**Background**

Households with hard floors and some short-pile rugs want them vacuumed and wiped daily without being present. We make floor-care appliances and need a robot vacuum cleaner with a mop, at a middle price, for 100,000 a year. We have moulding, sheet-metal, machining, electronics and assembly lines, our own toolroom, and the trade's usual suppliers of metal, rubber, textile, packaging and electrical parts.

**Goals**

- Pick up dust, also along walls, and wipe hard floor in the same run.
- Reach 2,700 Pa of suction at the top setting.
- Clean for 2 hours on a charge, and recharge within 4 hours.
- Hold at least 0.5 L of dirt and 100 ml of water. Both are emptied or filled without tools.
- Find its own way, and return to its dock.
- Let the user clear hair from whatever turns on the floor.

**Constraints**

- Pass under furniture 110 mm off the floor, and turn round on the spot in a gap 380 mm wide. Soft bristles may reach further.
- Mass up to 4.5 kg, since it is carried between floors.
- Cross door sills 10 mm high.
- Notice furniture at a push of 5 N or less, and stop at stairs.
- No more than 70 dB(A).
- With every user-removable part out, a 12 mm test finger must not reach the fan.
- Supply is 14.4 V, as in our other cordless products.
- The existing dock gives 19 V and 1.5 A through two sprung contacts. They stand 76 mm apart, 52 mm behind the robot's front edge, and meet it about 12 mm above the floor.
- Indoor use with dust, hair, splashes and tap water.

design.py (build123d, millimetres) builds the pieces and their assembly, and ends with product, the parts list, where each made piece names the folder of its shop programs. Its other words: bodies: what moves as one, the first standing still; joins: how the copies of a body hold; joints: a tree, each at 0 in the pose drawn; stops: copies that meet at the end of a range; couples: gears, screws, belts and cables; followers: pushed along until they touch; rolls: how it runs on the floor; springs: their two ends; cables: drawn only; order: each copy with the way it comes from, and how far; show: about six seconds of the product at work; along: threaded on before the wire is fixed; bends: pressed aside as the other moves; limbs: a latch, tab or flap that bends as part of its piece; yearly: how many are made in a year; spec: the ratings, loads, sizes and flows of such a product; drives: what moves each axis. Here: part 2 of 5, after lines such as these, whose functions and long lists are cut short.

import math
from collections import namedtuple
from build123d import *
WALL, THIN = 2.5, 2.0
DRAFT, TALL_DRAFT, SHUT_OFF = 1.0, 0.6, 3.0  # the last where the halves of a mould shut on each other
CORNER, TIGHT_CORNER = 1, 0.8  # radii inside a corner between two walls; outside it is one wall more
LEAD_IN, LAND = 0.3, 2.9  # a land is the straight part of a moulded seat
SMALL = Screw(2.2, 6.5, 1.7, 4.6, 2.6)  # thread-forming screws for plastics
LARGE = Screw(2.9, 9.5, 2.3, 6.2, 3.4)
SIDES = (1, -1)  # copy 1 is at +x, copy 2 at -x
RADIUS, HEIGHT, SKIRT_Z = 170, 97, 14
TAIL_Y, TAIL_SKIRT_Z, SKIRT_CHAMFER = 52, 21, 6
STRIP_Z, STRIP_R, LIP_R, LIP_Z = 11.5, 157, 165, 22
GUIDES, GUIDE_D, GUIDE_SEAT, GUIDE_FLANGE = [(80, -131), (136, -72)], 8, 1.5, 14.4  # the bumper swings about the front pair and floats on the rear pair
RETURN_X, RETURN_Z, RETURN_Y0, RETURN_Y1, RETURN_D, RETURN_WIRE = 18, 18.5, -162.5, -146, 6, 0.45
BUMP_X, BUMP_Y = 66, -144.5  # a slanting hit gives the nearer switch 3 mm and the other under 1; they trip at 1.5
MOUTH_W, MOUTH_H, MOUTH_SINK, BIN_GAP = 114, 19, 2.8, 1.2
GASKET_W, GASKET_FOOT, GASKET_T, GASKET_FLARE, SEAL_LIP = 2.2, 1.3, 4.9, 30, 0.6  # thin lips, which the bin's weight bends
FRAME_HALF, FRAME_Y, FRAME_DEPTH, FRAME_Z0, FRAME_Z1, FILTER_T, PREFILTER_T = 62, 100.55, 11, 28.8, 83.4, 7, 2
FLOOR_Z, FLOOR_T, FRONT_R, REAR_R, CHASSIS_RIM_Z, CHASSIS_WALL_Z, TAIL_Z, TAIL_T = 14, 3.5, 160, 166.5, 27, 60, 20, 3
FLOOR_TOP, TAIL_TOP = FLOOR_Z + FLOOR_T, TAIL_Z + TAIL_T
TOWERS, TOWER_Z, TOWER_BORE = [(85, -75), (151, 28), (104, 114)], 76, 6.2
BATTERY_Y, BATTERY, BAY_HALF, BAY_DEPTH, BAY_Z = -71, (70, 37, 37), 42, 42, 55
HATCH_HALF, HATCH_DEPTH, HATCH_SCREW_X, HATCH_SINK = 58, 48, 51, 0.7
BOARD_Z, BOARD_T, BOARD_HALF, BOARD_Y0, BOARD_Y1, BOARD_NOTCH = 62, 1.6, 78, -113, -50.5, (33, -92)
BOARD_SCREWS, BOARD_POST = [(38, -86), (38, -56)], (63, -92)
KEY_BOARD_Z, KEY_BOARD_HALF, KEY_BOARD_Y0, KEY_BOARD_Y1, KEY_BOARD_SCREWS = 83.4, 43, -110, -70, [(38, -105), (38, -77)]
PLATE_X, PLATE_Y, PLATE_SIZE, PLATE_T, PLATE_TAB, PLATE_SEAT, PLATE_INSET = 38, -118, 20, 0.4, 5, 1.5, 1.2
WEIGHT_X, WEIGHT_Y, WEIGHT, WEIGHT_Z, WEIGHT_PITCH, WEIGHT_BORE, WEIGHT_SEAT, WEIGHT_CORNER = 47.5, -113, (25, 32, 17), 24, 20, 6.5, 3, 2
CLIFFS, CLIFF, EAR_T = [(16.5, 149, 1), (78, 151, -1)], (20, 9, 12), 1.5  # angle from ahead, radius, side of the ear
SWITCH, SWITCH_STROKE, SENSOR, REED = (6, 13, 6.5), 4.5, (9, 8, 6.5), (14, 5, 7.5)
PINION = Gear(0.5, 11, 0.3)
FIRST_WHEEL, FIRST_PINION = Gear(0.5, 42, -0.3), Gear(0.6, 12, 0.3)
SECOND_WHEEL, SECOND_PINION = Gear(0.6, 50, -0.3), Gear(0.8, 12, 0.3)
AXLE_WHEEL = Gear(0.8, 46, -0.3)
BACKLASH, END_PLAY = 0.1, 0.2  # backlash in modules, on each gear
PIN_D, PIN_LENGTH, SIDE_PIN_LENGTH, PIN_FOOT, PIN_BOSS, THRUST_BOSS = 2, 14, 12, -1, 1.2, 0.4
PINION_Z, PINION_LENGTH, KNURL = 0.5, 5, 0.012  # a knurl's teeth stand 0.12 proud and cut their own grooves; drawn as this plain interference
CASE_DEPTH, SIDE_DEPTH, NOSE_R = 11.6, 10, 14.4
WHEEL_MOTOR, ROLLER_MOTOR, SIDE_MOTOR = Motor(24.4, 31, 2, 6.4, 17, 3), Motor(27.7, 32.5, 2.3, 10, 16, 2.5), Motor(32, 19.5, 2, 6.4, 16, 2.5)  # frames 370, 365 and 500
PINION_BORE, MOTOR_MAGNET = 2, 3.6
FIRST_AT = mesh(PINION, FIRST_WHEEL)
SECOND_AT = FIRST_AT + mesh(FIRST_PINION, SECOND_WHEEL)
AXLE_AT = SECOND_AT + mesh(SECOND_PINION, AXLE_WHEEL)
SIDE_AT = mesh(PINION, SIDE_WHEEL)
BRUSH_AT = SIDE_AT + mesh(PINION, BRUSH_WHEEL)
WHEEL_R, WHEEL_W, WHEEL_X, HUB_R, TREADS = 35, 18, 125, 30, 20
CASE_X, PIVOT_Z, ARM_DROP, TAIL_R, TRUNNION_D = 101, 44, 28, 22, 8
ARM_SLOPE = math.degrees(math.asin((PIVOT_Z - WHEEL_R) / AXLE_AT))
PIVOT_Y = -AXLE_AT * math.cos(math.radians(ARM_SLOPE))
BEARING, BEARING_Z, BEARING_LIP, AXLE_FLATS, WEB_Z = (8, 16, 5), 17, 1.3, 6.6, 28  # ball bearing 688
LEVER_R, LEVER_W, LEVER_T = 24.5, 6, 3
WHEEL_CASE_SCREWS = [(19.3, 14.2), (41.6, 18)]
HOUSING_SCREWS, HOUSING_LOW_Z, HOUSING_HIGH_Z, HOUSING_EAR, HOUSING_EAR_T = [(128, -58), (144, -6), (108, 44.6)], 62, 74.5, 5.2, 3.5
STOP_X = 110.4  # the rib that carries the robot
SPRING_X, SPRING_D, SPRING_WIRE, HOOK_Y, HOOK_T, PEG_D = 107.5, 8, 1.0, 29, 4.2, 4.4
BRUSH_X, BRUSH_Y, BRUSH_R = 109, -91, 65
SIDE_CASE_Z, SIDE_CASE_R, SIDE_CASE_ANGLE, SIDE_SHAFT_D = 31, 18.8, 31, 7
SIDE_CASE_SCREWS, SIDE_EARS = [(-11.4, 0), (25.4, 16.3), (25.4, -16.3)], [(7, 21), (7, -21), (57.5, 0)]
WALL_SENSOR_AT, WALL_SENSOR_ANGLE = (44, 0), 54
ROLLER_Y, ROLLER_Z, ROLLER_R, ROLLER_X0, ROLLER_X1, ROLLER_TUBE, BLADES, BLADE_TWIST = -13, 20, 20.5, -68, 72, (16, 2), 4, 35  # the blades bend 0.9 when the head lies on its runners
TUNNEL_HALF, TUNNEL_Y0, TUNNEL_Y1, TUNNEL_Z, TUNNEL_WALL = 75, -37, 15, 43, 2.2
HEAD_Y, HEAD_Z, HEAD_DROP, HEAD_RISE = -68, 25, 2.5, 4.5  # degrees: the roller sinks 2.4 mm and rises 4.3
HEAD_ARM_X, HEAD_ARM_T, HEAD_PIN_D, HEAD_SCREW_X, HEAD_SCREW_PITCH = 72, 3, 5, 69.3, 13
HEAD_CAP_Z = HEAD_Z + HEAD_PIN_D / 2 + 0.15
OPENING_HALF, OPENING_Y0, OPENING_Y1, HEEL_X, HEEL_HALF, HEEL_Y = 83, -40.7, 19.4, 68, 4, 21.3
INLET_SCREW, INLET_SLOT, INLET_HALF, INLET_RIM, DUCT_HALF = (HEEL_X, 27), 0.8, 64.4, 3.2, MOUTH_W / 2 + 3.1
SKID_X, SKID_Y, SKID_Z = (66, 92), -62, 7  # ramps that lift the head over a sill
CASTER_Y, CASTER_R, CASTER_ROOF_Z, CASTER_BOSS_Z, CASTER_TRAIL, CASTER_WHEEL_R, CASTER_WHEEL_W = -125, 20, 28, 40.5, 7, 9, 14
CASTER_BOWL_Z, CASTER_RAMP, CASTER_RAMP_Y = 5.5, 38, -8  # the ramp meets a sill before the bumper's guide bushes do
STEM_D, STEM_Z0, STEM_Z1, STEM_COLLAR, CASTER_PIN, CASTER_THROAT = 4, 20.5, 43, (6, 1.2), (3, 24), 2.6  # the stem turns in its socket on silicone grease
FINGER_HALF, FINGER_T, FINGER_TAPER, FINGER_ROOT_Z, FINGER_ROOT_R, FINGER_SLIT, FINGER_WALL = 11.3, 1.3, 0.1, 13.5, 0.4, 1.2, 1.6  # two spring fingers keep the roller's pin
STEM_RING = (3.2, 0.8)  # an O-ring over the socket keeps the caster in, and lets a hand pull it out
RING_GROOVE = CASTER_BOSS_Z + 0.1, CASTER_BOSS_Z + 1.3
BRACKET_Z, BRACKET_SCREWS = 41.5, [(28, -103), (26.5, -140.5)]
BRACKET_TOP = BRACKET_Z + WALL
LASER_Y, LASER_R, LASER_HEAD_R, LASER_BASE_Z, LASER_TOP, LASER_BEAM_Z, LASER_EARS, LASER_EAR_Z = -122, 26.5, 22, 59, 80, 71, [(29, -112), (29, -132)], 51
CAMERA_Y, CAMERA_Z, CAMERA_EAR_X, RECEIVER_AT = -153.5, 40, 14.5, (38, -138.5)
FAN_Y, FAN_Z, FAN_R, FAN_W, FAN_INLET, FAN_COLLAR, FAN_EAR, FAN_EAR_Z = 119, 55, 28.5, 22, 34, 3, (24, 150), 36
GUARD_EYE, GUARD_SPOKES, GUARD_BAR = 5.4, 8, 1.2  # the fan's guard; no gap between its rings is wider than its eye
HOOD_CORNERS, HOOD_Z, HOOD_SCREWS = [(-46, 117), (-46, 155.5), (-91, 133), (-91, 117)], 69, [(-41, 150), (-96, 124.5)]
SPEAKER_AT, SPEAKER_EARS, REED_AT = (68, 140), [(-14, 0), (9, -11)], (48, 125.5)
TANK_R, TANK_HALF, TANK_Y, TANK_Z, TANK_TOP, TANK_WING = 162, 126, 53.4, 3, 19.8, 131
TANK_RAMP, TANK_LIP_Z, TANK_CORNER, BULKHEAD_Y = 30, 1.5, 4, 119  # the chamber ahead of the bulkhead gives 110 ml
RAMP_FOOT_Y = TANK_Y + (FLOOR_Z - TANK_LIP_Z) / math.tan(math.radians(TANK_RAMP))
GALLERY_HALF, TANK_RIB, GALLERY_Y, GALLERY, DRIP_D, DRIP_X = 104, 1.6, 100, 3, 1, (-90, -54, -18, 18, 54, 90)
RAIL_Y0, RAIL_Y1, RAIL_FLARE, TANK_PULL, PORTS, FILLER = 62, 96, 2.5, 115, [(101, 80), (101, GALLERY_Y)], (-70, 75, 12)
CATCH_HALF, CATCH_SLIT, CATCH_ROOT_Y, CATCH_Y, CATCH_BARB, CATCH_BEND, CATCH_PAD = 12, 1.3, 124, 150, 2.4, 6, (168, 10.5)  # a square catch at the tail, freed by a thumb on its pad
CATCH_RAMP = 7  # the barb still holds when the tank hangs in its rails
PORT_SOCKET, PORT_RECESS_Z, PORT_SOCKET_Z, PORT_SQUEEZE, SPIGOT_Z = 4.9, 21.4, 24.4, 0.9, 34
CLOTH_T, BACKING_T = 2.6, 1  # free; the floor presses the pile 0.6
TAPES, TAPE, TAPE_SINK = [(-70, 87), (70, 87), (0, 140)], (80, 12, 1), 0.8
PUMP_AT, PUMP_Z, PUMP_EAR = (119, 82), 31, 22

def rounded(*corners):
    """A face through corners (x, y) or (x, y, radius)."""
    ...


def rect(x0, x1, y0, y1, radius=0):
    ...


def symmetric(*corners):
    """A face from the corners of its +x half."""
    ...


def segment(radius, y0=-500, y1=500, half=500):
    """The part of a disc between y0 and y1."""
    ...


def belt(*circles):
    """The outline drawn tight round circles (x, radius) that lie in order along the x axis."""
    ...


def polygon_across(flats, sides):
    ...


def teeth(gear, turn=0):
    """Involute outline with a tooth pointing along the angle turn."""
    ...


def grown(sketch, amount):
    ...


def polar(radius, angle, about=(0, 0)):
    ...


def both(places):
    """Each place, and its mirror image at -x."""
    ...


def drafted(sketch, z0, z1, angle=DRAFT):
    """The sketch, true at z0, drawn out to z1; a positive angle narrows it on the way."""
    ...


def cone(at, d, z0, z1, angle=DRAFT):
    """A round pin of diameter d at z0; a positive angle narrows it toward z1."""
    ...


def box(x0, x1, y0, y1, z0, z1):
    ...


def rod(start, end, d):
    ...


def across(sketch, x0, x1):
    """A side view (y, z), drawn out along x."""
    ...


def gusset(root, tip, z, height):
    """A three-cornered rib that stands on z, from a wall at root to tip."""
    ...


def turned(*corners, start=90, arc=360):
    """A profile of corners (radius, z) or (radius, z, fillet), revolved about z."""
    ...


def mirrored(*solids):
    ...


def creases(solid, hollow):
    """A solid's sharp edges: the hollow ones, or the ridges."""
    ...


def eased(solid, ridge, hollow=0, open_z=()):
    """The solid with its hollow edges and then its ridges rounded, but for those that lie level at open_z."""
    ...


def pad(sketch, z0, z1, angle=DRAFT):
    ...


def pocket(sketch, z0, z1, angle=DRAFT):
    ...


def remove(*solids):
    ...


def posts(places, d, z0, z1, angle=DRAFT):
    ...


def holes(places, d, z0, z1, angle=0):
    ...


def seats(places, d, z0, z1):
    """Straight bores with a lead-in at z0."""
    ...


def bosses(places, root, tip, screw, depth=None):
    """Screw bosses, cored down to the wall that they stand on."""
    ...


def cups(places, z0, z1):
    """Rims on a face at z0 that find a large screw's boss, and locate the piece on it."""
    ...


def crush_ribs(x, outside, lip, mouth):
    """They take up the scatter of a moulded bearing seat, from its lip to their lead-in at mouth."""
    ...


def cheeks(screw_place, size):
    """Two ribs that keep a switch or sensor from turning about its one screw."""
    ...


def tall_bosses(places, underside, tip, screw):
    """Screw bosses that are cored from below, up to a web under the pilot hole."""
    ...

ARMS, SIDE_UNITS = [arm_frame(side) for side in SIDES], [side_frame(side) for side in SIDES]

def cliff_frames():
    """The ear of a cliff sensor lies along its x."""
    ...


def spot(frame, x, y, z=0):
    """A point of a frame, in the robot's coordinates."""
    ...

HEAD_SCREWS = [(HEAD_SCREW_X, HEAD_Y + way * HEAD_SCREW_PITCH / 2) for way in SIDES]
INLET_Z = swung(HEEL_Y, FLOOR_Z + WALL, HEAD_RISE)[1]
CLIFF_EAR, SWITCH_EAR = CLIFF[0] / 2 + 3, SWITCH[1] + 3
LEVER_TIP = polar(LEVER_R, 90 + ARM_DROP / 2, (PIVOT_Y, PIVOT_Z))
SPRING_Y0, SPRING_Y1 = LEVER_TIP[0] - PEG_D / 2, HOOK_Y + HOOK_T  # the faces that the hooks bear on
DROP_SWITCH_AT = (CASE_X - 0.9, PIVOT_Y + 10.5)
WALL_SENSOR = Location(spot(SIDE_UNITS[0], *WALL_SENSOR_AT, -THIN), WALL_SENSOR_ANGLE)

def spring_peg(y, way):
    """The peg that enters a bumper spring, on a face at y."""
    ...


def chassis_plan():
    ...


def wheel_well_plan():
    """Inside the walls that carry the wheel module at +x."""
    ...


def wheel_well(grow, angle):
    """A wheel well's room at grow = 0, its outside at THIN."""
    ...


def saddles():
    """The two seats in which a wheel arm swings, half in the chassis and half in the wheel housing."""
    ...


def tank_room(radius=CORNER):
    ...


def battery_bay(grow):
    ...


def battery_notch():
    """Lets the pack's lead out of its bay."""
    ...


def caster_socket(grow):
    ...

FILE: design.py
def rail_window():
    """The room of a tank's wing in its rail, with a flared mouth."""
    hook = TANK_TOP - THIN - 0.2
    side = rounded((RAIL_Y0 - 2, hook), (RAIL_Y1 - 9, hook), (RAIL_Y1 + 1, hook - RAIL_FLARE), (RAIL_Y1 + 1, TAIL_TOP + 0.5), (RAIL_Y0 - 2, TAIL_TOP + 0.5))
    plan = rounded((TANK_HALF + 0.5, RAIL_Y0 + 0.15), (TANK_WING + 0.2, RAIL_Y0 + 0.15), (TANK_WING + 0.2, RAIL_Y1 - 9), (TANK_WING + 1.3, RAIL_Y1), (TANK_HALF + 0.5, RAIL_Y1))
    return across(side, TANK_HALF - 2, TANK_WING + 4) & drafted(plan, hook - RAIL_FLARE, TAIL_TOP + 0.5, -3)


def plate_slots():
    return [(x, y + way * (PLATE_SIZE / 2 - PLATE_T / 2)) for x, y in both([(PLATE_X, PLATE_Y)]) for way in SIDES]


def rooted(solid):
    """A solid that stands in the chassis' floor, on a patch of that floor and with fillets at its foot."""
    bounds = solid.bounding_box()
    return eased(solid.fuse(box(bounds.min.X - 2, bounds.max.X + 2, bounds.min.Y - 2, bounds.max.Y + 2, FLOOR_Z, FLOOR_TOP)), 0, CORNER)


def make_chassis():
    plan = chassis_plan()
    with BuildPart() as chassis:
        # Tray, with its tail raised over the tank
        pad(plan, FLOOR_Z, CHASSIS_WALL_Z, TALL_DRAFT)
        inside = drafted(grown(plan, -2.7), CHASSIS_WALL_Z, FLOOR_TOP, TALL_DRAFT)
        remove(eased(inside.cut(Pos(0, -TAIL_T, TAIL_T) * tank_room(CORNER + WALL)), CORNER, CORNER + WALL, [CHASSIS_WALL_Z]), tank_room())
        # The wall is low behind the windows and the holes in the shell, and open at the gearboxes and the bumper's springs
        remove(*[drafted(rect(-170, 170, *ends), CHASSIS_WALL_Z, CHASSIS_RIM_Z, 5) for ends in ((-170, -57), (TOWERS[2][1] + 4, 175))])
        remove(drafted(rect(-BUMP_X - 8, BUMP_X + 8, -170, -132), CHASSIS_RIM_Z, FLOOR_TOP, 3), *[cone(spot(unit, BRUSH_AT - 4, 0)[:2], 47, CHASSIS_RIM_Z, FLOOR_TOP, 3) for unit in SIDE_UNITS])
        # Battery bay with the hatch's recess, and the main board's bosses on its roof
        add(rooted(battery_bay(WALL)))
        remove(battery_bay(0))
        # A notch for a fingernail, which also clears the mark of the hatch's gate
        pocket(rect(-6, 6, BATTERY_Y + HATCH_DEPTH / 2 - 1, BATTERY_Y + HATCH_DEPTH / 2 + 1.2), FLOOR_Z, FLOOR_Z + WALL)
        posts(both([(HATCH_SCREW_X, BATTERY_Y)]), SMALL.boss + 0.6, FLOOR_Z + 2 * WALL, FLOOR_Z + 9.5)
        holes(both([(HATCH_SCREW_X, BATTERY_Y)]), SMALL.pilot, FLOOR_Z + WALL, FLOOR_Z + 8)
        bosses(both(BOARD_SCREWS), BAY_Z + THIN, BOARD_Z, SMALL, 5.5)
        add(battery_notch(), mode=Mode.SUBTRACT)
        # Props under the board's plugs: a cross, and a rib on the front tower
        (x, y), (tower_x, tower_y) = BOARD_POST, TOWERS[0]
        props = rect(x - 3, x + 3, y - 0.7, y + 0.7), rect(x - 0.7, x + 0.7, y - 3, y + 3), rect(BOARD_HALF - 1.8, tower_x - 4.4, tower_y - 0.7, tower_y + 0.7)
        add(mirrored(*[drafted(prop, BOARD_Z, FLOOR_TOP, -TALL_DRAFT) for prop in props]))
        # Caster socket
        add(rooted(caster_socket(WALL)))
        remove(caster_socket(0))
        posts([(0, CASTER_Y)], 9, CASTER_ROOF_Z + WALL, CASTER_BOSS_Z)
        seats([(0, CASTER_Y)], STEM_D + 0.2, CASTER_ROOF_Z, CASTER_BOSS_Z)
        # Wheel wells with the lower saddles, and the housings' bosses tied to their walls
        add(mirrored(rooted(wheel_well(THIN, -TALL_DRAFT))))
        remove(*mirrored(wheel_well(0, TALL_DRAFT), *saddles()))
        _, (xb, yb), (xc, yc) = HOUSING_SCREWS
        ties = rect(xb - 6, xb - 2, yb - 1.2, yb + 1.2), rect(xc - 1.2, xc + 1.2, yc - 5.2, yc - 2)
        add(mirrored(*[drafted(tie, PIVOT_Z - THIN, FLOOR_TOP, -TALL_DRAFT) for tie in ties]))
        tall_bosses(both(HOUSING_SCREWS), FLOOR_Z, PIVOT_Z, LARGE)
        # Opening of the cleaning head, the saddles of its arms, and the bosses of the inlet frame
        pocket(rect(-OPENING_HALF, OPENING_HALF, OPENING_Y0, OPENING_Y1, 2), FLOOR_TOP, FLOOR_Z, -DRAFT)
        pocket(rect(TUNNEL_HALF, CASE_X - 5.9, ROLLER_Y - 13.5, ROLLER_Y + 12.7, 2), FLOOR_TOP + CORNER, FLOOR_Z, -DRAFT)
        remove(*mirrored(drafted(rect(HEEL_X - HEEL_HALF - 1, HEEL_X + HEEL_HALF + 1, TUNNEL_Y1, HEEL_Y + 1.4, 1), FLOOR_TOP, FLOOR_Z, -DRAFT)))
        saddle = drafted(rect(HEAD_SCREW_X - 0.3, HEAD_ARM_X - 0.3, HEAD_SCREWS[1][1], HEAD_SCREWS[0][1]), HEAD_CAP_Z, FLOOR_TOP, -TALL_DRAFT)
        r = HEAD_PIN_D / 2 + 0.15
        slot = rounded((HEAD_Y - r - 0.1, HEAD_CAP_Z), (HEAD_Y - r, HEAD_Z - r, r - 0.1), (HEAD_Y + r, HEAD_Z - r, r - 0.1), (HEAD_Y + r + 0.1, HEAD_CAP_Z))
        add(mirrored(saddle.cut(across(slot, HEAD_SCREW_X - 2, HEAD_ARM_X + 1))))
        bosses(both(HEAD_SCREWS), FLOOR_TOP, HEAD_CAP_Z, SMALL)
        bosses(both([INLET_SCREW]), FLOOR_TOP, INLET_Z + 1, LARGE, 8.2)
        skid = rounded((SKID_Y, FLOOR_Z), (OPENING_Y0 - 4.2, SKID_Z), (OPENING_Y0 - 0.8, SKID_Z), (OPENING_Y0 - 0.6, FLOOR_Z))
        add(mirrored(*[across(skid, x - 2, x + 2) & drafted(rect(x - 1.7, x + 1.7, SKID_Y - 1, 0), FLOOR_Z, SKID_Z - 1) for x in SKID_X]))
        # Side brush gearboxes, with room for the heads of their covers' screws
        holes([spot(unit, *at)[:2] for unit in SIDE_UNITS for at in SIDE_CASE_SCREWS], SMALL.boss + 1.4, FLOOR_TOP, FLOOR_TOP - 1.2)
        holes(both([(BRUSH_X, BRUSH_Y)]), SIDE_SHAFT_D + 5, FLOOR_Z, FLOOR_TOP)
        bosses([spot(unit, *at)[:2] for unit in SIDE_UNITS for at in SIDE_EARS], FLOOR_TOP, SIDE_CASE_Z, SMALL)
        # Bumper guides, spring seats and switches
        posts(both(GUIDES), SMALL.boss + 0.6, FLOOR_TOP, FLOOR_Z + 8.5)
        holes(both(GUIDES), SMALL.pilot, FLOOR_Z, FLOOR_Z + 7.1)
        seats(both(GUIDES), GUIDE_D + 0.05, FLOOR_Z, FLOOR_Z + GUIDE_SEAT)
        remove(*mirrored(*[drafted(rect(x - 4.5, x + 4.5, -170, y), FLOOR_Z, FLOOR_TOP + CORNER, -DRAFT) for x, y in ((RETURN_X, RETURN_Y1), (BUMP_X, BUMP_Y))]))
        add(mirrored(drafted(rect(RETURN_X - 4, RETURN_X + 4, RETURN_Y1, RETURN_Y1 + WALL), FLOOR_TOP, LIP_Z + 1, TALL_DRAFT)))
        add(mirrored(spring_peg(RETURN_Y1, -1)))
        bosses(both([(BUMP_X, BUMP_Y + SWITCH_EAR)]), FLOOR_TOP, FLOOR_TOP + SWITCH[2] - EAR_T, SMALL, 5.8)
        for at in both([(BUMP_X, BUMP_Y + SWITCH_EAR)]):
            cheeks(Pos(*at, FLOOR_TOP), SWITCH)
        # Cliff sensors, charging plates, weights, sensor bracket
        remove(*[frame * drafted(rect(-CLIFF[0] / 2 + 1, CLIFF[0] / 2 - 1, -3.5, 3.5, 3), 0, -FLOOR_T, 0) for frame in cliff_frames()])
        bosses([spot(frame, CLIFF_EAR, 0)[:2] for frame in cliff_frames()], FLOOR_TOP, FLOOR_TOP + CLIFF[2] - EAR_T, SMALL)
        add([drafted(rect(x - PLATE_SIZE / 2 + 1, x + PLATE_SIZE / 2 - 1, y - PLATE_SIZE / 2 + PLATE_INSET, y + PLATE_SIZE / 2 - PLATE_INSET, 2), FLOOR_Z, FLOOR_Z - PLATE_SEAT) for x, y in both([(PLATE_X, PLATE_Y)])])
        remove(*[box(x - PLATE_TAB / 2 - 0.2, x + PLATE_TAB / 2 + 0.2, y - 0.7, y + 0.7, FLOOR_Z, FLOOR_TOP) for x, y in plate_slots()])
        bosses(both([(WEIGHT_X, WEIGHT_Y + way * WEIGHT_PITCH / 2) for way in SIDES]), FLOOR_TOP, WEIGHT_Z, LARGE, 7.6)
        tall_bosses(both(BRACKET_SCREWS), FLOOR_Z, BRACKET_Z, LARGE)
        # Towers, through which the top shell is screwed on
        for at in both(TOWERS):
            under = TAIL_Z if at[1] > TAIL_Y else FLOOR_Z
            posts([at], TOWER_BORE + 3.6, TOWER_Z, under + TAIL_T, -TALL_DRAFT)
            holes([at], TOWER_BORE, TOWER_Z - WALL, under, -TALL_DRAFT)
        cups(both(TOWERS[:1]), TOWER_Z, TOWER_Z + THIN)
        holes(both(TOWERS), LARGE.clear, TOWER_Z, TOWER_Z - WALL)
        # Ribs
        y = HEAD_SCREWS[0][1]
        ribs = (rect(BAY_HALF + 1, HEAD_SCREW_X - 1.5, y - 0.9, y + 0.9), rect(HEAD_ARM_X + HEAD_ARM_T + 2, CASE_X - 4.5, y - 0.9, y + 0.9), rect(30, 31.8, TUNNEL_Y1 + 16, TAIL_Y),
                rect(HEEL_X - 0.9, HEEL_X + 0.9, INLET_SCREW[1] + 2, TAIL_Y), rect(138, FRONT_R - 2, 12, 13.8))
        add(mirrored(*[drafted(rib, FLOOR_TOP, TAIL_TOP - 0.5) for rib in ribs]))
        # Tail: fan, hood, pump, speaker and reed switch
        bosses(both([FAN_EAR]), TAIL_TOP, FAN_EAR_Z, LARGE)
        add([drafted(rect(x - 0.9, x + 0.9, FAN_Y + 3, FAN_Y + FAN_W - 3), TAIL_TOP, FAN_Z - FAN_R - 0.3) for x in (-2, -30)])
        cheeks(Pos(*REED_AT, TAIL_TOP), REED)
        bosses([*HOOD_SCREWS, REED_AT, *[(SPEAKER_AT[0] + x, SPEAKER_AT[1] + y) for x, y in SPEAKER_EARS]], TAIL_TOP, TAIL_TOP + 6, SMALL)
        bosses([(PUMP_AT[0], PUMP_AT[1] + way * PUMP_EAR) for way in SIDES], TAIL_TOP, PUMP_Z, SMALL)
        # Tank rails with their end stops, the window for the tank's catch, and the spigots over its two ports
        under = TANK_TOP - 2 * THIN - 0.2
        rail = rounded((RAIL_Y0 - 3, TAIL_Z), (RAIL_Y0 - 3, under), (RAIL_Y1 - 9, under), (RAIL_Y1 + 1, under - RAIL_FLARE), (RAIL_Y1 + 1, TAIL_Z))
        add(mirrored(across(rail, TANK_HALF, TANK_WING + 4) & drafted(rect(TANK_HALF + 0.5, TANK_WING + 3, RAIL_Y0 - WALL, RAIL_Y1 - 0.2), TAIL_Z, under - RAIL_FLARE)))
        remove(*mirrored(rail_window()))
        pocket(rect(-CATCH_HALF + 3, CATCH_HALF - 3, CATCH_Y - CATCH_RAMP - 1, CATCH_Y + 0.2), TAIL_Z, TAIL_TOP, -DRAFT)
        posts(PORTS, 12, TAIL_TOP, TAIL_TOP + 1)
        posts(PORTS, PORT_SOCKET + 3.6, TAIL_TOP + 1, PORT_SOCKET_Z + 1.6)
        posts(PORTS, 3.9, PORT_SOCKET_Z + 1.6, SPIGOT_Z, 2)
        holes(PORTS, 10.4, TAIL_Z, PORT_RECESS_Z)
        seats(PORTS, PORT_SOCKET, PORT_RECESS_Z, PORT_SOCKET_Z)
        holes(PORTS, 1.7, PORT_SOCKET_Z, SPIGOT_Z, TALL_DRAFT)
    return chassis.part


def make_battery_hatch():
    with BuildPart() as hatch:
        pad(rect(-HATCH_HALF, HATCH_HALF, -HATCH_DEPTH / 2, HATCH_DEPTH / 2, 6), 0, WALL)
        fillet(hatch.edges().group_by(Axis.Z)[-1], CORNER)
        pocket(rect(-32, 32, -15, 15, 1), 0, 0.4, 0)
        holes(both([(HATCH_SCREW_X, 0)]), SMALL.clear, 0, WALL)
        holes(both([(HATCH_SCREW_X, 0)]), SMALL.boss + 0.4, 0, HATCH_SINK)
        # Cleats round the pack
        length, width, _ = BATTERY
        cleats = rect(length / 2 + 0.2, length / 2 + 1.9, -12, 12), rect(12, 28, width / 2 + 0.1, width / 2 + 1.8), rect(12, 28, -width / 2 - 1.8, -width / 2 - 0.1)
        add(mirrored(*[drafted(cleat, WALL, WALL + 10) for cleat in cleats]))
    return hatch.part


def make_battery_pad():
    with BuildPart() as foam:
        pad(rect(-28, 28, -14, 14, 2), 0, 2, 0)
    return foam.part


def charging_plate(bent):
    """A contact plate with two tabs that pass through the floor and are bent outward; z = 0 is its seat."""
    t, edge, rise, lap = PLATE_T, PLATE_SIZE / 2, PLATE_SEAT + FLOOR_T, 3
    inner, outer = t, 2 * t
    if bent:
        side = [(edge, -t, outer), (edge, rise, inner), (edge + lap, rise), (edge + lap, rise + t), (edge - t, rise + t, outer), (edge - t, 0, inner)]
    else:
        length = rise - inner + math.pi / 2 * (inner + t / 2) + lap - inner
        side = [(edge, -t, outer), (edge, length), (edge - t, length), (edge - t, 0, inner)]
    with BuildPart() as plate:
        add(across(rounded(*side, *[(-c[0], *c[1:]) for c in reversed(side)]), -PLATE_TAB / 2, PLATE_TAB / 2))
        pad(rect(-edge, edge, -edge + PLATE_INSET, edge - PLATE_INSET, 2), -t, 0, 0)
    return plate.part


def make_charging_plate():
    return charging_plate(bent=True)


def make_weight():
    """Keeps the caster loaded when bin and tank are full."""
    width, length, height = WEIGHT
    with BuildPart() as weight:
        with BuildSketch():
            RectangleRounded(width, length, WEIGHT_CORNER)
        extrude(amount=height)
        with Locations((0, 0, height)), GridLocations(0, WEIGHT_PITCH, 1, 2):
            CounterBoreHole(LARGE.clear / 2, WEIGHT_BORE / 2, height - WEIGHT_SEAT)
    return weight.part


def make_sensor_bracket():
    with BuildPart() as bracket:
        pad(symmetric((11, CAMERA_Y + 5), (11, CAMERA_Y - 3.2), (19, CAMERA_Y - 3.2), (44, -150.5, 3), (44, -128, 4), (34, -118), (34, -98, 4)), BRACKET_Z, BRACKET_TOP)
        holes([(0, CASTER_Y)], 16, BRACKET_Z, BRACKET_TOP)
        cups(both(BRACKET_SCREWS[:1]), BRACKET_Z, BRACKET_Z - 1.5)
        holes(both(BRACKET_SCREWS), LARGE.clear, BRACKET_Z, BRACKET_TOP)
        bosses(both(LASER_EARS), BRACKET_TOP, LASER_EAR_Z, SMALL)
        bosses(both([(CAMERA_EAR_X, CAMERA_Y), RECEIVER_AT]), BRACKET_TOP, BRACKET_TOP + SENSOR[2] - EAR_T, SMALL, 5.8)
        for at in both([RECEIVER_AT]):
            cheeks(Pos(*at, BRACKET_TOP), SENSOR)
    return bracket.part


def hood_room(grow):
    """The hood's room at grow = 0, its outside at THIN, where the silencer's face stays flat to its edges."""
    room = drafted(grown(rounded(*HOOD_CORNERS), grow - THIN), TAIL_TOP, HOOD_Z - THIN + grow)
    edges = [e for e in room.edges() if e.center().Z > TAIL_TOP + 1 and hood_side().to_local_coords(e.center()).Z < -THIN * 0.75]
    return room.fillet(CORNER + grow, edges)


def hood_openings(reach=4):
    """The notch for the fan's outlet, and the open side toward the holes in the shell."""
    (x0, y0), a, b, _ = HOOD_CORNERS
    top = FAN_Z - FAN_R + 20.4
    notch = rounded((FAN_Y + 0.3, TAIL_TOP - 1), (FAN_Y + 1.6, top), (FAN_Y + FAN_W - 0.6, top), (FAN_Y + FAN_W + 0.7, TAIL_TOP - 1))
    width, high = math.dist(a, b), HOOD_Z - TAIL_TOP - 4
    side = rounded((3.2, -1), (5.6, high), (width - 6.4, high), (width - 4, -1))
    return [across(notch, x0 - 4, x0 + reach), hood_side() * drafted(side, -4, reach, 0)]


def hood_side():
    _, a, b, _ = HOOD_CORNERS
    return Plane((*a, TAIL_TOP), x_dir=(b[0] - a[0], b[1] - a[1], 0), z_dir=(b[1] - a[1], a[0] - b[0], 0))


def hood_ears():
    (x0, _), _, (x1, _), _ = HOOD_CORNERS
    (xa, ya), (xb, yb) = HOOD_SCREWS
    return rect(x0 - 1.5, xa + 3.4, ya - 3.4, ya + 3.4), rect(xb - 3.4, x1 + 1.5, yb - 3.4, yb + 3.4)


def make_exhaust_hood():
    with BuildPart() as hood:
        add(hood_room(THIN))
        add([drafted(ear, TAIL_TOP + 6, TAIL_TOP + 8, 0) for ear in hood_ears()])
        remove(hood_room(0))
        remove(*hood_openings())
        holes(HOOD_SCREWS, SMALL.clear, TAIL_TOP + 6, TAIL_TOP + 8)
    return hood.part


def make_silencer():
    """Open-cell foam between the hood and the holes in the shell."""
    with BuildPart() as foam:
        pad(rect(0, math.dist(*HOOD_CORNERS[1:3]), 5, HOOD_Z - TAIL_TOP, 2), 0, 5, 0)
    return foam.part


def make_fan_gasket():
    """A sleeve that is stretched over the fan's inlet, and a flared lip; z = 0 is the fan's face."""
    r, length = FAN_INLET / 2 + 1, FAN_Y - FRAME_Y - FRAME_DEPTH + 1.2
    with BuildPart() as gasket:
        add(turned((r, 0), (r + 2.2, 0), (r + 2.2, length - 4.8), (r + 5.8, length), (r + 5.8 - SEAL_LIP - 0.1, length), (r + 2.2 - SEAL_LIP - 0.1, length - 4.8), (r, length - 5.2)))
    return gasket.part


def make_fan_guard():
    """Keeps fingers and small things out of the fan while the bin is out; z = 0 is the end of the fan's inlet."""
    r, eye = FAN_INLET / 2 - 0.05, GUARD_EYE / 2
    with BuildPart() as guard:
        add(turned((r - GUARD_BAR, THIN), (r + 0.8, THIN), (r + 0.8, 0), (r, 0), (r, LEAD_IN - 2.6), (r - LEAD_IN, -2.6), (r - GUARD_BAR + 0.1, -2.6)))
        for start in (eye, eye + GUARD_BAR + GUARD_EYE):
            add(turned((start, 0), (start + GUARD_BAR, 0), (start + GUARD_BAR, THIN), (start, THIN)))
        spoke = drafted(rect(eye + 0.6, r - 0.6, -GUARD_BAR / 2, GUARD_BAR / 2), 0, THIN, 0)
        add([Rot(0, 0, 360 / GUARD_SPOKES * k) * spoke for k in range(GUARD_SPOKES)])
    return guard.part


def inlet_plan(grow, corner=1):
    return rect(-MOUTH_W / 2 - grow, MOUTH_W / 2 + grow, -MOUTH_H / 2 - grow, MOUTH_H / 2 + grow, corner + grow)


def make_inlet_gasket():
    """A foot on the inlet frame, and a flared lip that the suction presses on to the bin."""
    with BuildPart() as gasket:
        pad(inlet_plan(GASKET_W), 0, GASKET_FOOT, 0)
        pad(inlet_plan(GASKET_W), GASKET_FOOT, GASKET_T, -GASKET_FLARE)
        pocket(inlet_plan(GASKET_W - SEAL_LIP), GASKET_FOOT, GASKET_T, -GASKET_FLARE)
        pocket(inlet_plan(0), 0, GASKET_FOOT, 0)
    return gasket.part


def board_plan():
    half, y = BOARD_NOTCH
    return symmetric((BOARD_HALF, BOARD_Y1, 3), (BOARD_HALF, BOARD_Y0, 3), (half, BOARD_Y0, 3), (half, y, 3))


def make_main_board():
    with BuildPart() as board:
        pad(board_plan(), 0, BOARD_T, 0)
        holes(both(BOARD_SCREWS), 2.7, 0, BOARD_T)
    return board.part


def key_board_plan():
    return rect(-KEY_BOARD_HALF, KEY_BOARD_HALF, KEY_BOARD_Y0, KEY_BOARD_Y1, 3)


def make_key_board():
    with BuildPart() as board:
        pad(key_board_plan(), 0, BOARD_T, 0)
        holes(both(KEY_BOARD_SCREWS), 2.7, 0, BOARD_T)
    return board.part


# Caster, about its stem

def caster_room():
    half = CASTER_WHEEL_W / 2 + 0.6
    return rect(-half, half, CASTER_TRAIL - CASTER_WHEEL_R - 1, CASTER_TRAIL + CASTER_WHEEL_R + 1, 1.5)


def under_ramp(rise):
    """All that lies under the ramp on which the caster's bowl climbs a sill, moved rise inward."""
    foot = polar(rise, 90 - CASTER_RAMP, (CASTER_RAMP_Y, CASTER_BOWL_Z))
    high, low = polar(30, 180 - CASTER_RAMP, foot), polar(12, -CASTER_RAMP, foot)
    return across(rounded(high, low, (high[0], low[1])), -30, 30)


def finger_room(grow):
    """The hollow in which the fork's fingers spring."""
    seat, gap = CASTER_TRAIL - CASTER_PIN[0] / 2, FINGER_SLIT + grow
    return drafted(rect(-FINGER_HALF - gap, FINGER_HALF + gap, seat - FINGER_T - gap, seat + gap), CASTER_BOWL_Z, FINGER_ROOT_Z + grow, TALL_DRAFT)


def fingers():
    """The front lip of the pin's slot, which hangs from the roof of its hollow; the roller's room parts it in two."""
    y, z, root, roof = CASTER_TRAIL, CASTER_WHEEL_R, FINGER_ROOT_Z, FINGER_ROOT_Z + FINGER_WALL / 2
    seat = y - CASTER_PIN[0] / 2
    front = seat - FINGER_T
    side = rounded((front - FINGER_SLIT, roof), (front - FINGER_SLIT, root), (front - FINGER_TAPER, root, FINGER_ROOT_R), (front, CASTER_BOWL_Z), (y, CASTER_BOWL_Z), (y, z), (seat, z), (seat + FINGER_TAPER, root, FINGER_ROOT_R), (y, root), (y, roof))
    return across(side, -CASTER_R, CASTER_R) & drafted(rect(-FINGER_HALF, FINGER_HALF, 0, CASTER_R), roof, CASTER_BOWL_Z, TALL_DRAFT)


def make_caster_fork():
    top, bottom, room = CASTER_ROOF_Z - STEM_COLLAR[1], CASTER_BOWL_Z, caster_room()
    bowl = turned((0, bottom), (CASTER_R - 0.6, bottom, 5), (CASTER_R, top - 3), (0, top - 3)).cut(under_ramp(0))
    with BuildPart() as fork:
        add(bowl)
        remove(turned((0, bottom + THIN), (CASTER_R - 0.6 - THIN, bottom + THIN, 3), (CASTER_R - THIN, top - 3), (0, top - 3)).cut(under_ramp(THIN)))
        add(drafted(grown(room, THIN), bottom + 1, 2 * CASTER_WHEEL_R + 3) & bowl)
        add(drafted(rect(-CASTER_PIN[1] / 2 - 1.8, CASTER_PIN[1] / 2 + 1.8, CASTER_TRAIL - 3.4, CASTER_TRAIL + 3.4), bottom + 1, CASTER_WHEEL_R + 3.2) & bowl)
        # The slot's front lips spring aside; the rear lips are solid, and take the knocks
        add(finger_room(FINGER_WALL) & bowl)
        remove(finger_room(0))
        add(fingers())
        pocket(room, bottom, 2 * CASTER_WHEEL_R + 1)
        posts([(0, 0)], 8.4, 2 * CASTER_WHEEL_R + 2, top)
        seats([(0, 0)], STEM_D - 0.08, top, STEM_Z0 - 0.5)
        # The roller's pin clicks into a slot, and is prised out with the roller for cleaning
        (d, length), y, z, throat = CASTER_PIN, CASTER_TRAIL, CASTER_WHEEL_R, CASTER_THROAT / 2
        remove(rod((-length / 2 - 0.2, y, z), (length / 2 + 0.2, y, z), d + 0.04))
        remove(across(rounded((y - throat, z), (y - throat, z - 1), (y - throat - 0.6, bottom), (y + throat + 0.6, bottom), (y + throat, z - 1), (y + throat, z)), -length / 2 - 0.2, length / 2 + 0.2))
    return fork.part


def make_caster_wheel():
    r, half = CASTER_WHEEL_R, CASTER_WHEEL_W / 2
    with BuildPart() as wheel:
        with BuildSketch(Plane.XZ):
            with BuildLine():
                ThreePointArc((r - 1.2, -half), (r, 0), (r - 1.2, half))
                Polyline((r - 1.2, half), (6.2, half), (6, 1), (3.6, 1), (3.4, half), (1.66, half), (1.58, 0), (1.66, -half), (3.4, -half), (3.6, -1), (6, -1), (6.2, -half), (r - 1.2, -half))
            make_face()
        revolve(axis=Axis.Z)
    return wheel.part

def stem_profile():
    r, collar, under = STEM_D / 2, STEM_COLLAR[0] / 2, CASTER_ROOF_Z - STEM_COLLAR[1]
    return [(0, STEM_Z0), (r - LEAD_IN, STEM_Z0), (r, STEM_Z0 + LEAD_IN), (r, under), (collar, under), (collar, CASTER_ROOF_Z), (r, CASTER_ROOF_Z), (r, STEM_Z1 - LEAD_IN), (r - LEAD_IN, STEM_Z1), (0, STEM_Z1)]


def make_caster_stem():
    low, high = RING_GROOVE
    with BuildPart() as stem:
        add(turned(*stem_profile()))
        remove(turned((STEM_RING[0] / 2, low), (STEM_D, low), (STEM_D, high), (STEM_RING[0] / 2, high)))
    return stem.part


# Tank and mop

def tank_plan():
    return segment(TANK_R) & symmetric((TANK_HALF - TANK_CORNER, TANK_Y), (TANK_HALF, RAIL_Y0), (TANK_HALF, RADIUS))


def under_tank_ramp(rise):
    """All that lies under the ramp on which the tank rides over a sill, moved rise inward."""
    foot = polar(rise, 90 - TANK_RAMP, (RAMP_FOOT_Y, TANK_LIP_Z))
    high, low = polar(40, 180 - TANK_RAMP, foot), polar(10, -TANK_RAMP, foot)
    return across(rounded(high, low, (high[0], low[1])), -RADIUS, RADIUS)


def gallery_plan(grow):
    return rect(-GALLERY_HALF - grow, GALLERY_HALF + grow, GALLERY_Y - GALLERY / 2 - grow, GALLERY_Y + GALLERY / 2 + grow)


def drip_hollow(grow):
    """The slot under the gallery, through which the drops fall on the cloth."""
    return eased(drafted(gallery_plan(grow + 0.1), TANK_Z, TANK_TOP - THIN - GALLERY - TANK_RIB + grow, TALL_DRAFT), TIGHT_CORNER + grow, open_z=[TANK_Z])


def catch_bay():
    """The room into which the catch bends."""
    return drafted(rect(-CATCH_HALF - CATCH_SLIT, CATCH_HALF + CATCH_SLIT, CATCH_Y, RADIUS), TANK_TOP - THIN, TANK_Z + WALL, SHUT_OFF + 1)


def make_tank_tray():
    rim, floor = TANK_TOP - THIN, TANK_Z + WALL
    with BuildPart() as tray:
        # The ramp ends in a lip, which shields the cloth's edge
        lip = RAMP_FOOT_Y + 1.2
        pad(tank_plan(), rim, TANK_LIP_Z)
        remove(under_tank_ramp(0), across(rounded((lip, 0), (lip, TANK_Z, 0.5), (RADIUS, TANK_Z), (RADIUS, 0)), -RADIUS, RADIUS))
        remove(*[drafted(Pos(at) * grown(tape_plan(), 0.3), TANK_Z, TANK_Z + TAPE_SINK, 0) for at in TAPES])
        # Chambers between the gallery, the bulkhead and the ribs behind it, and the bay of the catch
        wall, bay = BULKHEAD_Y + TANK_RIB, CATCH_HALF + CATCH_SLIT
        ribs = [rect(side * x - 0.7, side * x + 0.7, wall - 0.5, RADIUS) for side in SIDES for x in (bay + 0.7, 60)]
        walls = [drafted(plan, rim, floor, -TALL_DRAFT) for plan in (rect(-RADIUS, RADIUS, BULKHEAD_Y, wall), *ribs, gallery_plan(TANK_RIB))]
        chambers = drafted(grown(tank_plan(), -THIN), rim, floor).cut(under_tank_ramp(WALL - 0.3), *walls).solids()
        remove(*[eased(chamber, CORNER, CORNER + TANK_RIB, [rim]) for chamber in chambers])
        remove(catch_bay())
        # The water flows round the ends of the gallery, which is so small that it stays full: each pulse of the pump leaves by all six holes
        remove(eased(drafted(gallery_plan(0), rim, rim - GALLERY), TIGHT_CORNER, open_z=[rim]), drip_hollow(0))
        holes([(x, GALLERY_Y) for x in DRIP_X], DRIP_D, rim, floor)
    return tray.part


def catch_step():
    """The room for a thumb over the catch's pad."""
    top = CATCH_PAD[1] + THIN
    side = rounded((CATCH_Y + 6, TANK_TOP), (CATCH_Y + 6.7, top, 1), (RADIUS, top), (RADIUS, TANK_TOP))
    return across(side, -20, 20) & drafted(rect(-CATCH_HALF - 1.2, CATCH_HALF + 1.2, CATCH_Y, RADIUS), TANK_TOP, top, SHUT_OFF + 1)


def make_tank_lid():
    rim, (x, y, d) = TANK_TOP - THIN, FILLER
    with BuildPart() as lid:
        pad(tank_plan(), rim, TANK_TOP, 0)
        # Ramp that slips under the port seals
        remove(across(rounded((TANK_Y, TANK_TOP - 1.05), (TANK_Y + 3.5, TANK_TOP), (TANK_Y, TANK_TOP)), -TANK_HALF, TANK_HALF))
        # Wings that run in the rails, with tapered and chamfered tips
        wing = rounded((TANK_HALF - 1, RAIL_Y1 - 2), (TANK_WING, RAIL_Y1 - 2), (TANK_WING, RAIL_Y0 + 8), (TANK_WING - 2.5, RAIL_Y0), (TANK_HALF - 1, RAIL_Y0))
        tip = across(rounded((RAIL_Y0, rim), (RAIL_Y0 + 3, rim), (RAIL_Y0, rim + 1)), TANK_HALF, TANK_WING)
        add(mirrored(drafted(wing, rim, TANK_TOP, 0).cut(tip)))
        # The catch: a flap between two slits, with a barb on top and a pad for the thumb
        remove(*mirrored(box(CATCH_HALF, CATCH_HALF + CATCH_SLIT, CATCH_ROOT_Y, RADIUS, rim, TANK_TOP)), catch_step())
        add(across(rounded((CATCH_Y - CATCH_RAMP, TANK_TOP), (CATCH_Y, TANK_TOP), (CATCH_Y, TANK_TOP + CATCH_BARB), (CATCH_Y - 1, TANK_TOP + CATCH_BARB)), -CATCH_HALF + 4, CATCH_HALF - 4))
        end, under = CATCH_PAD
        riser = across(rounded((CATCH_Y + 4, rim), (CATCH_Y + 4.7, under, 1.5), (end, under), (end, rim)), -CATCH_HALF, CATCH_HALF) & drafted(rect(-CATCH_HALF, CATCH_HALF, CATCH_Y, end, 3), rim, under)
        add(riser.cut(catch_step()))
        # Tongues that locate it in the tray; the energy directors on the tray's walls melt in the weld and are left out
        wall = GALLERY_Y - GALLERY / 2 - TANK_RIB
        tongues = rect(TANK_HALF - THIN - 1.5, TANK_HALF - THIN - 0.1, RAIL_Y0 + 1, 90), rect(10, 90, wall - 1.5, wall - 0.1)
        add(mirrored(*[drafted(tongue, rim, rim - 1.5) for tongue in tongues]))
        # Dip tube, return port, and the filler's sunken neck with room for a fingernail
        posts(PORTS[:1], 5.6, rim, TANK_Z + WALL + 1)
        holes(PORTS[:1], 2.4, TANK_TOP, TANK_Z + WALL + 1, TALL_DRAFT)
        holes(PORTS[1:], 2.4, TANK_TOP, rim)
        posts([(x, y)], d + 9, rim, rim - THIN)
        pad(rect(x, x + 24, y - 7, y + 7, 4), rim, rim - THIN)
        holes([(x, y)], d + 5, TANK_TOP, rim, DRAFT)
        pocket(rect(x, x + 22, y - 5, y + 5, 2), TANK_TOP, rim)
        holes([(x, y)], d, rim, rim - THIN)
    return lid.part


def make_tank_plug():
    """z = 0 is its seat; it is pulled by the tab, and the pin hole vents the tank."""
    r = FILLER[2] / 2
    with BuildPart() as plug:
        add(turned((0.65, 1.8), (r + 2.2, 1.8), (r + 2.2, 0), (r + 0.15, 0), (r + 0.15, -THIN), (r + 0.5, -THIN - 0.4), (r - 0.6, -4.5), (r - 2, -4.5), (r - 1.8, 0), (0.65, 0)))
        pad(rect(r - 1, r + 9, -4, 4, 2), 0, 1.8, 0)
    return plug.part


def make_port_seal():
    """A stem for the chassis' socket and a flared lip, under which the tank slides; z = 0 is the tank's top."""
    r, neck, end = PORT_SOCKET / 2 + 0.15, PORT_RECESS_Z - TANK_TOP, PORT_SOCKET_Z - TANK_TOP
    with BuildPart() as seal:
        add(turned((1, end), (r - LEAD_IN, end), (r, end - LEAD_IN), (r, neck), (r + 2, -PORT_SQUEEZE), (r + 1.9 - SEAL_LIP, -PORT_SQUEEZE), (r - 0.1 - SEAL_LIP, neck), (1, neck + 0.4)))
    return seal.part


def tape_plan():
    return rect(-TAPE[0] / 2, TAPE[0] / 2, -TAPE[1] / 2, TAPE[1] / 2, 2)


def make_hook_tape():
    with BuildPart() as tape:
        pad(tape_plan(), 0, TAPE[2], 0)
    return tape.part


def cloth_plan():
    return segment(TANK_R - 0.5, y0=RAMP_FOOT_Y + 1.8, half=TANK_HALF - 0.5)


def make_mop_cloth():
    with BuildPart() as cloth:
        pad(cloth_plan(), 0, CLOTH_T, 0)
    return cloth.part


def make_mop_backing():
    """Loop velour, sewn to the pile all round; it clings to the hook tape, and lets the drops through."""
    with BuildPart() as backing:
        pad(cloth_plan(), 0, BACKING_T, 0)
    return backing.part


# Gearboxes, in their own frames

def gear_case(outline, depth, motor, pins, screws):
    """An open case with the motor's seat at the origin, seats for the gears' pins and bosses for the cover."""
    pad(outline, -THIN, depth, TALL_DRAFT)
    remove(eased(drafted(grown(outline, -1.9), depth, 0, TALL_DRAFT), TIGHT_CORNER, open_z=[depth]))
    posts(screws, SMALL.boss - 0.2, depth, -THIN, -TALL_DRAFT)
    holes(screws, SMALL.pilot + 0.05, depth, 0, TALL_DRAFT)
    seats([(0, 0)], motor.boss + 0.1, -THIN, 0)
    holes([(0, way * motor.pitch / 2) for way in SIDES], motor.thread + 0.3, -THIN, 0)
    posts([(x, 0) for x in pins], 4.2, 0, PIN_BOSS)
    seats([(x, 0) for x in pins], PIN_D + 0.04, PIN_BOSS, PIN_FOOT)


def gear_cover(outline, depth, pins, screws, pin_length=PIN_LENGTH):
    """Its blind seats shut the pins in."""
    pad(outline, depth, depth + THIN, 0)
    posts(screws, SMALL.boss + 0.4, depth, depth + THIN, 0)
    holes(screws, SMALL.clear, depth, depth + THIN)
    posts([(x, 0) for x in pins], 4.6, depth + THIN, depth + THIN + 0.6)
    seats([(x, 0) for x in pins], PIN_D + 0.08, depth, PIN_FOOT + pin_length + 0.1)


def thrust_boss(x):
    """Keeps the gear under it, with the mark of its gate, off the cover."""
    posts([(x, 0)], 4, CASE_DEPTH + 0.5, CASE_DEPTH - THRUST_BOSS, 0)
    seats([(x, 0)], PIN_D + 0.08, CASE_DEPTH - THRUST_BOSS, CASE_DEPTH + 1)


def gear_wheel(gear, z0, z1, hub, turn=None):
    """A toothed rim on a web, cored out from both faces; a gap between two teeth faces -x."""
    pad(teeth(gear, 180 / gear.teeth if turn is None else turn), z0, z1, 0)
    rim, relief = gear.module * (gear.teeth / 2 - 1.25 + gear.shift) - 1.7, (z1 - z0 - 1.8) / 2
    if rim > hub / 2 + 1.5:
        remove(*[turned((hub / 2, z), (rim, z), (rim - 0.1, z + way * relief), (hub / 2 + 0.1, z + way * relief)) for z, way in ((z0, 1), (z1, -1))])


def on_pin(depth, hub=4.6):
    """The hub and bore of a gear that runs on a pin."""
    posts([(0, 0)], hub, PIN_BOSS + END_PLAY, depth - END_PLAY, 0)
    holes([(0, 0)], 4.8, PIN_BOSS + END_PLAY, 0, -DRAFT)
    holes([(0, 0)], PIN_D + 0.15, 0, depth)


def make_pinion():
    with BuildPart() as pinion:
        pad(teeth(PINION), 0, PINION_LENGTH, 0)
        seats([(0, 0)], PINION_BORE, 0, PINION_LENGTH)
    return pinion.part


def make_first_gear():
    with BuildPart() as gear:
        gear_wheel(FIRST_WHEEL, 1, 4.4, 8.6)
        pad(teeth(FIRST_PINION), 4.4, CASE_DEPTH - 0.4, 0)
        on_pin(CASE_DEPTH)
    return gear.part


def make_second_gear():
    top = CASE_DEPTH - THRUST_BOSS - END_PLAY
    with BuildPart() as gear:
        gear_wheel(SECOND_WHEEL, 7.3, top, 12)
        pad(teeth(SECOND_PINION), 0.5, 7.3, 0)
        on_pin(CASE_DEPTH - THRUST_BOSS)
        remove(turned((3.8, top), (6.1, top), (6.1, top - 0.95), (3.8, top - 0.95)))
    return gear.part


def make_axle_gear():
    """The last gear, with the wheel's axle moulded on."""
    bore, _, width = BEARING
    with BuildPart() as gear:
        gear_wheel(AXLE_WHEEL, 0.8, 6.8, 10.4)
        add(turned((0, -1.8), (3.7, -1.8), (4, -1.5), (4, END_PLAY + 0.2), (5.2, END_PLAY + 0.2), (5.2, 6.8), (5, BEARING_Z), (bore / 2, BEARING_Z), (bore / 2, BEARING_Z + LAND), (bore / 2 - 0.15, BEARING_Z + width - 0.6), (0, BEARING_Z + width - 0.6)))
        pad(polygon_across(AXLE_FLATS, 6), BEARING_Z + width - 0.6, WEB_Z, TALL_DRAFT)
        holes([(0, 0)], 5, -1.8, WEB_Z - 11, DRAFT)
        holes([(0, 0)], LARGE.pilot, WEB_Z, WEB_Z - 8.8)
    return gear.part


def wheel_case_plan():
    return belt((0, NOSE_R), (AXLE_AT, TAIL_R + 0.2))


def wheel_case_screws():
    return [(x, way * y) for x, y in WHEEL_CASE_SCREWS for way in SIDES]


def make_wheel_case_left():
    """The swing arm at +x: it turns on the collar round its motor."""
    lever = Rot(0, 0, 90 + ARM_SLOPE + ARM_DROP / 2)
    with BuildPart() as case:
        gear_case(wheel_case_plan(), CASE_DEPTH, WHEEL_MOTOR, (FIRST_AT, SECOND_AT), wheel_case_screws())
        seats([(AXLE_AT, 0)], 8.2, 0, -THIN)
        add(turned((WHEEL_MOTOR.d / 2 + 0.1, -THIN), (NOSE_R, -THIN), (NOSE_R - 0.05, -6.4), (WHEEL_MOTOR.d / 2 + 0.2, -6.4)))
        # Lever and peg for the spring
        pad(lever * rounded((NOSE_R - 1, -LEVER_W / 2), (LEVER_R + 3, -LEVER_W / 2, 2.9), (LEVER_R + 3, LEVER_W / 2, 2.9), (NOSE_R - 1, LEVER_W / 2)), -THIN, LEVER_T - THIN, 0)
        posts([spot(lever, LEVER_R, 0)[:2]], PEG_D, LEVER_T - THIN, SPRING_X - CASE_X + 3.5)
        holes([spot(lever, LEVER_R, 0)[:2]], 1.6, -THIN, SPRING_X - CASE_X + 2, DRAFT)
    return case.part


def make_wheel_case_right():
    with BuildPart() as case:
        add(mirror(make_wheel_case_left(), Plane.XZ, mode=Mode.PRIVATE))
    return case.part


def make_wheel_cover():
    _, outside, width = BEARING
    top = CASE_DEPTH + THIN
    with BuildPart() as cover:
        gear_cover(wheel_case_plan(), CASE_DEPTH, (FIRST_AT, SECOND_AT), wheel_case_screws())
        thrust_boss(SECOND_AT)
        posts([(0, 0)], TRUNNION_D + 3, top, top + 2.3)
        posts([(0, 0)], TRUNNION_D, top + 2.3, top + 5.2, 0)
        holes([(0, 0)], 4.6, CASE_DEPTH, top + 3.4, DRAFT)
        # The bearing goes in from inside, and is shut in between this lip and the axle's shoulder
        lip = BEARING_Z + width
        posts([(AXLE_AT, 0)], outside + 4.6, top, lip + BEARING_LIP)
        fillet([edge for edge in creases(cover.part, hollow=True) if abs(edge.center().Z - top) < 0.01 and edge.length > math.pi * TRUNNION_D], TIGHT_CORNER)
        holes([(AXLE_AT, 0)], outside - 2, lip, lip + BEARING_LIP)
        holes([(AXLE_AT, 0)], outside + 0.1, lip - LAND, lip)
        holes([(AXLE_AT, 0)], outside + 0.1, lip - LAND, CASE_DEPTH, -2.5)
        crush_ribs(AXLE_AT, outside, lip, lip - LAND - 0.8)
    return cover.part


def make_wheel():
    """In the arm's frame, on the origin."""
    z0, z1, nose = WHEEL_X - WHEEL_W / 2 - CASE_X, WHEEL_X + WHEEL_W / 2 - CASE_X, BEARING_Z + BEARING[2] + END_PLAY
    with BuildPart() as wheel:
        add(turned((HUB_R - 0.2, z0), (HUB_R, WEB_Z), (HUB_R - 0.1, z1), (HUB_R - 2, z1), (HUB_R - 2.3, WEB_Z + 2.2, CORNER), (0, WEB_Z + 2.2), (0, WEB_Z), (HUB_R - 2.3, WEB_Z, CORNER), (HUB_R - 2, z0)))
        posts([(0, 0)], 10.6, nose, WEB_Z, -DRAFT)
        add([Rot(0, 0, 60 * k) * drafted(rect(5, HUB_R - 1.5, -0.75, 0.75), WEB_Z, nose + BEARING_LIP + 0.6) for k in range(6)])
        pocket(polygon_across(AXLE_FLATS + 0.2, 6), nose, WEB_Z, TALL_DRAFT)
        holes([(0, 0)], LARGE.clear, WEB_Z, WEB_Z + 2.2)
    return wheel.part


def make_tyre():
    """Two staggered rows of blocks, moulded over the wheel."""
    z0, z1 = WHEEL_X - WHEEL_W / 2 - CASE_X, WHEEL_X + WHEEL_W / 2 - CASE_X
    middle = (z0 + z1) / 2
    with BuildPart() as tyre:
        add(turned((HUB_R - 0.2, z0), (WHEEL_R - 0.3, z0, 1), (WHEEL_R, middle), (WHEEL_R - 0.3, z1, 1), (HUB_R - 0.1, z1), (HUB_R, WEB_Z)))
        groove = rounded((WHEEL_R - 2, -1.3), (WHEEL_R + 1, -2), (WHEEL_R + 1, 2), (WHEEL_R - 2, 1.3))
        rows = drafted(groove, z0, middle - 0.5), Rot(0, 0, 180 / TREADS) * drafted(groove, z1, middle + 0.5)
        remove(*[Rot(0, 0, 360 / TREADS * k + 90 / TREADS) * row for k in range(TREADS) for row in rows])
    return tyre.part


def housing_room(grow):
    """Inside a wheel housing: low over the gear case, high over the wheel."""
    wheel = rect(WHEEL_X - WHEEL_W / 2 - 1.6, WHEEL_X + WHEEL_W / 2 + 2.6, PIVOT_Y + 7, WHEEL_R + 3)
    low, high = [drafted(grown(plan, grow), PIVOT_Z, top - THIN + grow) for plan, top in ((wheel_well_plan(), HOUSING_LOW_Z), (wheel, HOUSING_HIGH_Z))]
    return eased(low.fuse(high), CORNER + grow, CORNER, [PIVOT_Z])


def hook_window():
    """The window in the roof under the spring's hook."""
    return drafted(rect(SPRING_X - 3, SPRING_X + 3, SPRING_Y1, SPRING_Y1 + 4.4), HOUSING_LOW_Z - THIN - CORNER, LEVER_TIP[1] + 1.5, SHUT_OFF)


def make_wheel_housing_left():
    roof, swing = HOUSING_LOW_Z, math.radians(ARM_DROP / 2)
    stop = PIVOT_Y + (roof - PIVOT_Z) * math.tan(swing) + LEVER_W / 2 / math.cos(swing)
    with BuildPart() as housing:
        add(housing_room(THIN))
        (xa, ya), (xb, yb), (xc, yc) = HOUSING_SCREWS
        # Screw ears between gussets
        ear, top, side = HOUSING_EAR, PIVOT_Z + HOUSING_EAR_T, HOUSING_EAR - 0.9
        ears = rect(xa - 10, xa + ear, ya - ear, ya + 10, 1), rect(xb - 7, xb + ear, yb - ear, yb + ear, 1), rect(xc - ear, xc + ear, yc - 6.2, yc + ear, 1)
        add([drafted(plan, PIVOT_Z, top) for plan in ears])
        ribs = [((xa - 10, ya - side), (xa + 3, ya - side)), ((xa + side, ya + 10), (xa + side, ya - 3)), *[((xc + way * side, yc - 6.2), (xc + way * side, yc + 4)) for way in SIDES]]
        add([gusset(root, tip, top, 11) for root, tip in ribs])
        cups(HOUSING_SCREWS[::2], PIVOT_Z, PIVOT_Z - 1.5)
        # A rib under the inner cheek of the drop switch
        x, y = DROP_SWITCH_AT
        pad(rect(x - 4.6, x - 0.5, y + 2.2, y + 6.8), PIVOT_Z, roof, TALL_DRAFT)
        remove(housing_room(0), *saddles())
        holes(HOUSING_SCREWS, LARGE.clear, top, PIVOT_Z, TALL_DRAFT)
        # The lever's slot ends the drop; the rib under the roof carries the robot
        pocket(rect(CASE_X - 2.6, SPRING_X + 4.2, LEVER_TIP[0] - 4.2, stop + 0.03), roof, roof - THIN - CORNER, 0)
        pad(rect(STOP_X - 1.2, STOP_X + 1.2, -4, 4), roof - THIN, WHEEL_R + TAIL_R + 0.22, 0)
        # Hook for the spring, on ribs that run to the rear wall; boss for the drop switch
        ribs = rect(SPRING_X - 4.2, SPRING_X + 4.2, HOOK_Y, HOOK_Y + 1.4), *[rect(x - 0.7, x + 0.7, HOOK_Y - 16, HOOK_Y + 9.5) for x in (SPRING_X - 4.2, SPRING_X + 4.2)]
        add([drafted(rib, roof - THIN, roof - THIN - 5) for rib in ribs])
        pad(rect(SPRING_X - 2.1, SPRING_X + 2.1, HOOK_Y, HOOK_Y + 7.2), roof, LEVER_TIP[1] + 3.5)
        remove(hook_window())
        bosses([(DROP_SWITCH_AT[0], DROP_SWITCH_AT[1] + SWITCH_EAR)], roof - CORNER, roof + SWITCH[2] - EAR_T, SMALL, 5.6)
        cheeks(Pos(DROP_SWITCH_AT[0], DROP_SWITCH_AT[1] + SWITCH_EAR, roof), SWITCH)
        # Guides that keep the looms to the tail off the spring
        add([drafted(rect(x - 0.8, x + 0.8, y - 4, y + 4), HOUSING_HIGH_Z, HOUSING_HIGH_Z + 7.5) for x in (WHEEL_X - 4, WHEEL_X + 8) for y in (-10, 26)])
    return housing.part


def make_wheel_housing_right():
    with BuildPart() as housing:
        add(mirror(make_wheel_housing_left(), Plane.YZ, mode=Mode.PRIVATE))
    return housing.part


def side_case_plan():
    return belt((0, NOSE_R), (SIDE_AT, SIDE_CASE_R - 0.3), (BRUSH_AT, SIDE_CASE_R - 0.3))


def make_side_case():
    with BuildPart() as case:
        gear_case(side_case_plan(), SIDE_DEPTH, SIDE_MOTOR, (SIDE_AT,), SIDE_CASE_SCREWS)
        ears = [rect(x - 3.2, x + 3.2, *sorted((y * 0.7, y * 1.14)), 2.5) if y else rect(x - 5.5, x + 3, -3.2, 3.2, 2.5) for x, y in SIDE_EARS]
        add([drafted(ear, -THIN, 0, 0) for ear in ears])
        holes(SIDE_EARS, SMALL.clear, -THIN, 0)
        seats([(BRUSH_AT, 0)], 5.2, 0, -THIN)
        bosses([WALL_SENSOR_AT], -THIN, -THIN - SENSOR[2] + EAR_T, SMALL, 5.6)
        cheeks(SIDE_UNITS[0].inverse() * WALL_SENSOR, SENSOR)
    return case.part


def make_side_cover():
    end = SIDE_CASE_Z - 12
    with BuildPart() as cover:
        gear_cover(side_case_plan(), SIDE_DEPTH, (SIDE_AT,), SIDE_CASE_SCREWS, SIDE_PIN_LENGTH)
        posts([(BRUSH_AT, 0)], SIDE_SHAFT_D + 4.6, SIDE_DEPTH + THIN, end)
        holes([(BRUSH_AT, 0)], SIDE_SHAFT_D + 0.25, end, SIDE_DEPTH, -TALL_DRAFT)
    return cover.part
